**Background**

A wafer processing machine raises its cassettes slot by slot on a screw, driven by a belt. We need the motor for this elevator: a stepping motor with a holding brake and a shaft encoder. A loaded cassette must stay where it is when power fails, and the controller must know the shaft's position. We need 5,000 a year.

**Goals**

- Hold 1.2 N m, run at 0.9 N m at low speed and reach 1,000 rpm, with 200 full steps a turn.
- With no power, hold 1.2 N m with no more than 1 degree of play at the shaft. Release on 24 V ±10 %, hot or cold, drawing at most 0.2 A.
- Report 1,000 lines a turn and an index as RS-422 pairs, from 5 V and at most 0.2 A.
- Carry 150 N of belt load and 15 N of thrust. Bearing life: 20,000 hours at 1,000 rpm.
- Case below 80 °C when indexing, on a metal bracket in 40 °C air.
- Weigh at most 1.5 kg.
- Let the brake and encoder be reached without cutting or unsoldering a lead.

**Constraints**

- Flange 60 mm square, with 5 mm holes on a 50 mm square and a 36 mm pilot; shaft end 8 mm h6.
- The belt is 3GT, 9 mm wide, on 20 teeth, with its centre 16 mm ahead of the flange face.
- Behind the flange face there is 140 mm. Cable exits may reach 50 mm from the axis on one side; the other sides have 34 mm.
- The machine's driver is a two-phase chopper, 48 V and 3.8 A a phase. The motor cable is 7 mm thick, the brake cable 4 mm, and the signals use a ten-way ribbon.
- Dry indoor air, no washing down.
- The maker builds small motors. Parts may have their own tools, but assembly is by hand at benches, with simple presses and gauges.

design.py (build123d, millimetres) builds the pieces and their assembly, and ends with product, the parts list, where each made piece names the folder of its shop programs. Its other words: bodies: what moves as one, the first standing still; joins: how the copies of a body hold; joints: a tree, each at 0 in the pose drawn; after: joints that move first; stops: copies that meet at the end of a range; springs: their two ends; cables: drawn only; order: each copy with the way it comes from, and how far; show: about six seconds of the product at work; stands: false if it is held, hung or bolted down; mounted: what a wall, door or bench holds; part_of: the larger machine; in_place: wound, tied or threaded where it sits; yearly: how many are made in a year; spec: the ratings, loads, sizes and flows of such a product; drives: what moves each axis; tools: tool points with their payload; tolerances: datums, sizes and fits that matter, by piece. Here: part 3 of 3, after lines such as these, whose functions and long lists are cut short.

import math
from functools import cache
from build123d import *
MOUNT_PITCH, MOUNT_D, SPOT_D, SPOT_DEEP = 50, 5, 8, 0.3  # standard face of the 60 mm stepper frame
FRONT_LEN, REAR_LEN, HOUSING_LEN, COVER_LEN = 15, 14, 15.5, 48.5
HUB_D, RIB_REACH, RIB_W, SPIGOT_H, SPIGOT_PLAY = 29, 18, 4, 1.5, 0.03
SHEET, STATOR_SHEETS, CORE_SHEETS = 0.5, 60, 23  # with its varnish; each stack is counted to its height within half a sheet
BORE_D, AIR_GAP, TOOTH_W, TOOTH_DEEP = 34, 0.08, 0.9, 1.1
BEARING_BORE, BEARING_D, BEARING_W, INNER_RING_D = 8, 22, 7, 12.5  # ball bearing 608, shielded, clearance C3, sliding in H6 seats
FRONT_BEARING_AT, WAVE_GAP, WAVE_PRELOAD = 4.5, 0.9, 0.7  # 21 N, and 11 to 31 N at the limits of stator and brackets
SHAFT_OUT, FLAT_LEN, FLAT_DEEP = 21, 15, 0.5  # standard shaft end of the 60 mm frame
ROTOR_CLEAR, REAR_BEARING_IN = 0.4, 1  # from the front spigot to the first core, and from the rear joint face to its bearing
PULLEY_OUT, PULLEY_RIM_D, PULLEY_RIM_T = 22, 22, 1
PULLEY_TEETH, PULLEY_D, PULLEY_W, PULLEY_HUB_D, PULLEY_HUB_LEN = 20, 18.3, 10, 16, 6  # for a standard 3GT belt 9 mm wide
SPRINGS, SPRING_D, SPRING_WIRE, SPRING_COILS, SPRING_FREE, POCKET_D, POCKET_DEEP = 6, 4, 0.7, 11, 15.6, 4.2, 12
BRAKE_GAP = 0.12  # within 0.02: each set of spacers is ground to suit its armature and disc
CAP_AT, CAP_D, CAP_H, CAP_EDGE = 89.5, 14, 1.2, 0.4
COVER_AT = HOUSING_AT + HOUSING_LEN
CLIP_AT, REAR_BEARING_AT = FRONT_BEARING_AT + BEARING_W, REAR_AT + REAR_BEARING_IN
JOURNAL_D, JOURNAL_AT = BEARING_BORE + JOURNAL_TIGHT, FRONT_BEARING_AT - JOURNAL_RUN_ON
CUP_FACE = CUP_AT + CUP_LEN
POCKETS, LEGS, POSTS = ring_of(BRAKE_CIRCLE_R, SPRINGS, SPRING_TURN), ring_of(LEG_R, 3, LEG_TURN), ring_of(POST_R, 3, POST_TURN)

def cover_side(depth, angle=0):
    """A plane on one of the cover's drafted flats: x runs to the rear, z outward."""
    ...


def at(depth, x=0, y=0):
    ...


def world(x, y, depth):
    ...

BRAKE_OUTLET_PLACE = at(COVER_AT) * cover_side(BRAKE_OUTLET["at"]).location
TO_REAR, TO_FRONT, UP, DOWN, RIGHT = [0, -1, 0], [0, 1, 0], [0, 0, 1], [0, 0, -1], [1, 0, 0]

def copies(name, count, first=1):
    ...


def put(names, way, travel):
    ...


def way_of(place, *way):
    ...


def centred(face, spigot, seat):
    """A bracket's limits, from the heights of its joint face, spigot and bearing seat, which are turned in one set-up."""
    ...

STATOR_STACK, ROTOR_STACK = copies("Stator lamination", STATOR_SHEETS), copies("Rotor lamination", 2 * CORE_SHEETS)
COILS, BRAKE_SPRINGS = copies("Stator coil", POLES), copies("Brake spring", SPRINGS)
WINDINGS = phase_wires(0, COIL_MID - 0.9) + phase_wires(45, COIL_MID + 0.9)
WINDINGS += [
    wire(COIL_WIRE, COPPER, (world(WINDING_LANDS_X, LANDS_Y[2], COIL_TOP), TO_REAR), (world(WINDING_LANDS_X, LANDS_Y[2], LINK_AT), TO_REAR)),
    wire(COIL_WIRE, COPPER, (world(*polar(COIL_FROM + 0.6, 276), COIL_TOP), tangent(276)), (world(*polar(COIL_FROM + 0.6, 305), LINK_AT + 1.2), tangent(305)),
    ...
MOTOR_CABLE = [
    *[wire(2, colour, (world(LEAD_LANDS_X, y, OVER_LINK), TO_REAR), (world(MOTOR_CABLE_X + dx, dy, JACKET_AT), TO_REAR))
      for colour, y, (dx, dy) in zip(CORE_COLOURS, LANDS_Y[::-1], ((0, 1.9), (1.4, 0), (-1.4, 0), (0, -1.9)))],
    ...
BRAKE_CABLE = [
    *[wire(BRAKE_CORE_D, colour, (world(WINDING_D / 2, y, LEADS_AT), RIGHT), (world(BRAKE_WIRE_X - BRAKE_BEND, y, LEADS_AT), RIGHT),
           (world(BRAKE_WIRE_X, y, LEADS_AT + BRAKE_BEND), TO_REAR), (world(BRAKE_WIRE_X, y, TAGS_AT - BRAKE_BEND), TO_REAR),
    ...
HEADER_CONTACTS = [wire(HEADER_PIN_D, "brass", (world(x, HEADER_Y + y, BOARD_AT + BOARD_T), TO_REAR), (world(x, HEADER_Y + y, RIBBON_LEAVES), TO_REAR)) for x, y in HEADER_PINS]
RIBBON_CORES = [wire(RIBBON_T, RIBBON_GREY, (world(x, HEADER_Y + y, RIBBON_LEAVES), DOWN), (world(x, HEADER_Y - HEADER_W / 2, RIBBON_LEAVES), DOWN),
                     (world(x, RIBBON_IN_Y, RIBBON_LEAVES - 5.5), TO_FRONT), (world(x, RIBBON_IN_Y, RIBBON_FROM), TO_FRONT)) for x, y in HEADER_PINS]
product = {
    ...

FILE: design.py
    "joints": [
        {"name": "shaft", "type": "hinge", "on": "frame", "moves": "rotor", "at": world(0, 0, 0), "axis": TO_FRONT, "after": {"brake": BRAKE_GAP}},
        {"name": "brake", "type": "slide", "on": "frame", "moves": "armature", "at": world(0, 0, CUP_FACE), "axis": TO_FRONT, "range": [0, BRAKE_GAP]},
    ],
    "stops": [{"joint": "brake", "at": 0, "between": ["Armature-1", "Friction disc-1"]}, {"joint": "brake", "at": BRAKE_GAP, "between": ["Armature-1", "Brake cup-1"]}],
    "springs": [{"copy": spring, "from": ["frame", world(x, y, CUP_FACE - POCKET_DEEP)], "to": ["armature", world(x, y, CUP_FACE + BRAKE_GAP)]}
                for spring, (x, y) in zip(BRAKE_SPRINGS, POCKETS)],
    # The motor holds 1.2 N m on two phases and gives 0.9 at low speed; its torque falls off toward 1000 rpm
    # The brake coil, not listed as a drive, pulls 225 N at 110 C and 21.6 V, and opens a gap worn to 0.22
    "drives": [{"joint": "shaft", "by": ["Stator coil-1", ROTOR_STACK[0]], "rated": 0.9, "peak": 1.2, "speed": 6000, "brake": True}],
    "tools": [{"on": "Pulley-1", "at": world(0, 0, PULLEY_RIM_T + PULLEY_W / 2 - PULLEY_OUT), "payload_kg": 7.5}],
    # Supplies, all from the elevator's cabinet; its stop circuit cuts the first two, and the springs then close the brake.
    #   24 to 48 V chopper driver, 3.8 A a phase -> motor plug (9 A) -> four cores of 0.75 mm2 -> connection board -> phases A and B, 0.5 ohm each
    #   24 V brake output with varistor, 0.17 A -> brake plug (3 A) -> two cores of 0.2 mm2 -> coil plug and socket (2 A) -> brake coil, 139 ohm
    #   5 V, 0.2 A, and three RS-422 inputs of 120 ohm -> ribbon socket -> ten-way ribbon -> ribbon plug and header -> encoder board, 0.11 A
    # The driver halves the current at rest. At full current, on its metal bracket in 40 C air, the case reaches about 70 C; the sensor bears 85.
    "cables": WINDINGS + MOTOR_CABLE + BRAKE_CABLE + HEADER_CONTACTS + RIBBON_CORES,
    # Both brackets centre in the stator's honed bore, and the tie screws only clamp: at these limits the bearing seats lie in line within 0.096.
    "tolerances": {
        "Front bracket": centred(FRONT_LEN, FRONT_LEN + SPIGOT_H / 2, FRONT_BEARING_AT + BEARING_W / 2),
        "Rear bracket": centred(0, -SPIGOT_H / 2, REAR_BEARING_IN + BEARING_W / 2),
        "Stator lamination": {"features": [{"at": [0, 0, SHEET / 2], "d": BORE_D, "size": "H6"}]},
        "Shaft": {"features": [{"at": [0, 0, (FLAT_LEN - SHAFT_OUT) / 2], "d": BEARING_BORE, "size": "h6"},
                               *[{"at": [0, 0, depth + BEARING_W / 2], "d": JOURNAL_D, "size": "js5"} for depth in (FRONT_BEARING_AT, REAR_BEARING_AT)]]},
    },
    # All set screws, and the screws of brake and encoder base, go in with threadlocker.
    "order": [
        put("Front bracket-1", UP, 70), put(["Bearing inner ring-1", "Bearing outer ring-1"], TO_REAR, 20), put("Circlip-1", TO_REAR, 10),
        {"group": "stator", "steps": [
            *[put(sheet, TO_REAR, 10) for sheet in STATOR_STACK],
            put("Insulator-1", TO_FRONT, 20), put("Insulator-2", TO_REAR, 20),
            {"put": COILS, "in_place": "wound"},
            put("Connection board-1", TO_REAR, 10)]},
        put("@stator", TO_REAR, 20),
        {"group": "rotor", "steps": [
            put("Shaft-1", TO_REAR, 10),
            # Each core is bonded, reamed and pressed on as one, clocked by the press tool's pins in its index holes
            *[put(piece, TO_REAR, 105) for piece in (*ROTOR_STACK[:CORE_SHEETS], "Magnet-1", *ROTOR_STACK[CORE_SHEETS:])],
            put(["Bearing inner ring-2", "Bearing outer ring-2"], TO_REAR, 75)]},  # after the rotor, still unmagnetised, is ground and washed
        put("@rotor", TO_REAR, 80),  # pressed into the front bearing, which guides it through the stator; the inner ring stands on an anvil
        put("Wave washer-1", TO_REAR, 70), put("Rear bracket-1", TO_REAR, 80), put(copies("Tie screw", 4), TO_FRONT, 60),
        # The closed motor is now magnetised by a pulse along its shaft.
        {"group": "brake", "steps": [
            put("Brake housing-1", TO_REAR, 10), put("Brake cup-1", TO_REAR, 25), put(copies("Cup screw", 3), TO_FRONT, 15),
            {"group": "brake winding", "steps": [put("Brake bobbin-1", TO_REAR, 10), {"put": ["Brake coil-1"], "in_place": "wound"}]},
            put("@brake winding", TO_REAR, 20)]},
        put("@brake", TO_REAR, 65), put(copies("Housing screw", 4), TO_REAR, 25),
        put(BRAKE_SPRINGS, TO_REAR, 15), put(copies("Brake spacer", 3), TO_REAR, 10), put("Armature-1", TO_REAR, 40),
        put("Brake hub-1", TO_REAR, 40), put("Friction disc-1", TO_REAR, 40),  # the hub centres the disc before the plate clamps it
        put("Pressure plate-1", TO_REAR, 35), put(copies("Plate screw", 3), TO_REAR, 20),  # the gap is then checked with a feeler
        put("Hub screw-1", UP, 25), put("Hub screw-2", RIGHT, 25),  # the first flat lies in line with the pulley's
        {"group": "base", "steps": [put("Encoder base-1", TO_REAR, 10), put("Coil socket-1", TO_FRONT, 15)]},
        put("@base", TO_REAR, 35), put(copies("Base screw", 3), TO_REAR, 20),
        {"group": "encoder", "steps": [put("Encoder board-1", TO_REAR, 10), put("Ribbon header-1", TO_REAR, 10)]},
        put("@encoder", TO_REAR, 20),
        {"group": "code wheel", "steps": [put("Code hub-1", TO_REAR, 10), put("Code disc-1", TO_FRONT, 10)]},
        put("@code wheel", TO_REAR, 15), put("Code hub screw-1", UP, 15), put("Ribbon plug-1", TO_REAR, 12),
        put("Encoder hood-1", TO_REAR, 15), put(copies("Board screw", 3), TO_REAR, 25),
        {"group": "cover", "steps": [put("Rear cover-1", TO_REAR, 10), put("Ribbon grommet-1", TO_FRONT, 10)]},
        put("@cover", TO_REAR, 55),
        {"put": ["Ribbon-1"], "in_place": "threaded"},  # it comes on its plug and lies straight while the cover slides on, and is folded now
        put(copies("Cover screw", 4), TO_REAR, 60), put("Cap-1", way_of(at(COVER_AT) * cover_side(CAP_AT, 90).location, 0, 0, 1), 10),
        put("Motor saddle-1", RIGHT, 20), put("Motor grommet-1", RIGHT, 20), put("Motor outlet-1", RIGHT, 20), put(copies("Outlet screw", 4), RIGHT, 20),
        put("Coil plug-1", RIGHT, 20),  # through the cover, which comes off again once it is pulled
        *[put(names, way_of(BRAKE_OUTLET_PLACE, 0, 0, 1), 20) for names in ("Brake saddle-1", "Brake grommet-1", "Brake outlet-1", copies("Outlet screw", 2, 5))],
        put("Pulley-1", TO_FRONT, 25), put("Pulley screw-1", UP, 15), put("Pulley screw-2", RIGHT, 15),
        put("Rating plate-1", UP, 10), put("Edge strip-1", DOWN, 10), put(["Round sticker-1", "Oval sticker-1"], TO_REAR, 10),
        put("Ribbon socket-1", TO_REAR, 15), put(["Motor plug-1", "Brake plug-1"], UP, 15),  # after the grommets are on the cables
        {"put": ["Front tie-1", "Rear tie-1", "Ribbon tie-1"], "in_place": "tied"},  # for shipping: they are cut when the motor is mounted
    ],
    "show": [{"move": {"brake": BRAKE_GAP}, "seconds": 0.5}, {"move": {"shaft": 360}, "seconds": 1.4}, {"move": {"shaft": 720}, "seconds": 1.4},
             {"move": {"shaft": 0}, "seconds": 2.2}, {"move": {"brake": 0}, "seconds": 0.5}],
    "stands": False,
    "mounted": ["Front bracket-1"],
    "part_of": "wafer cassette elevator",
    "spec": {
        "grams": 1250,
        "volts": 48,
        "watts": 22,  # heat of both phases, the brake coil and the encoder, when warm
        "mates": [["Front bracket-1", f"holes {MOUNT_PITCH}"]],
        # Both strands of the belt at the peak torque; the thrust on the shaft; the peak torque.
        "loads": [{"on": "Pulley-1", "newtons": 150, "way": DOWN}, {"on": "Pulley-1", "newtons": 15, "way": TO_REAR}, {"joint": "shaft", "newton_metres": 1.2}],
    },
}
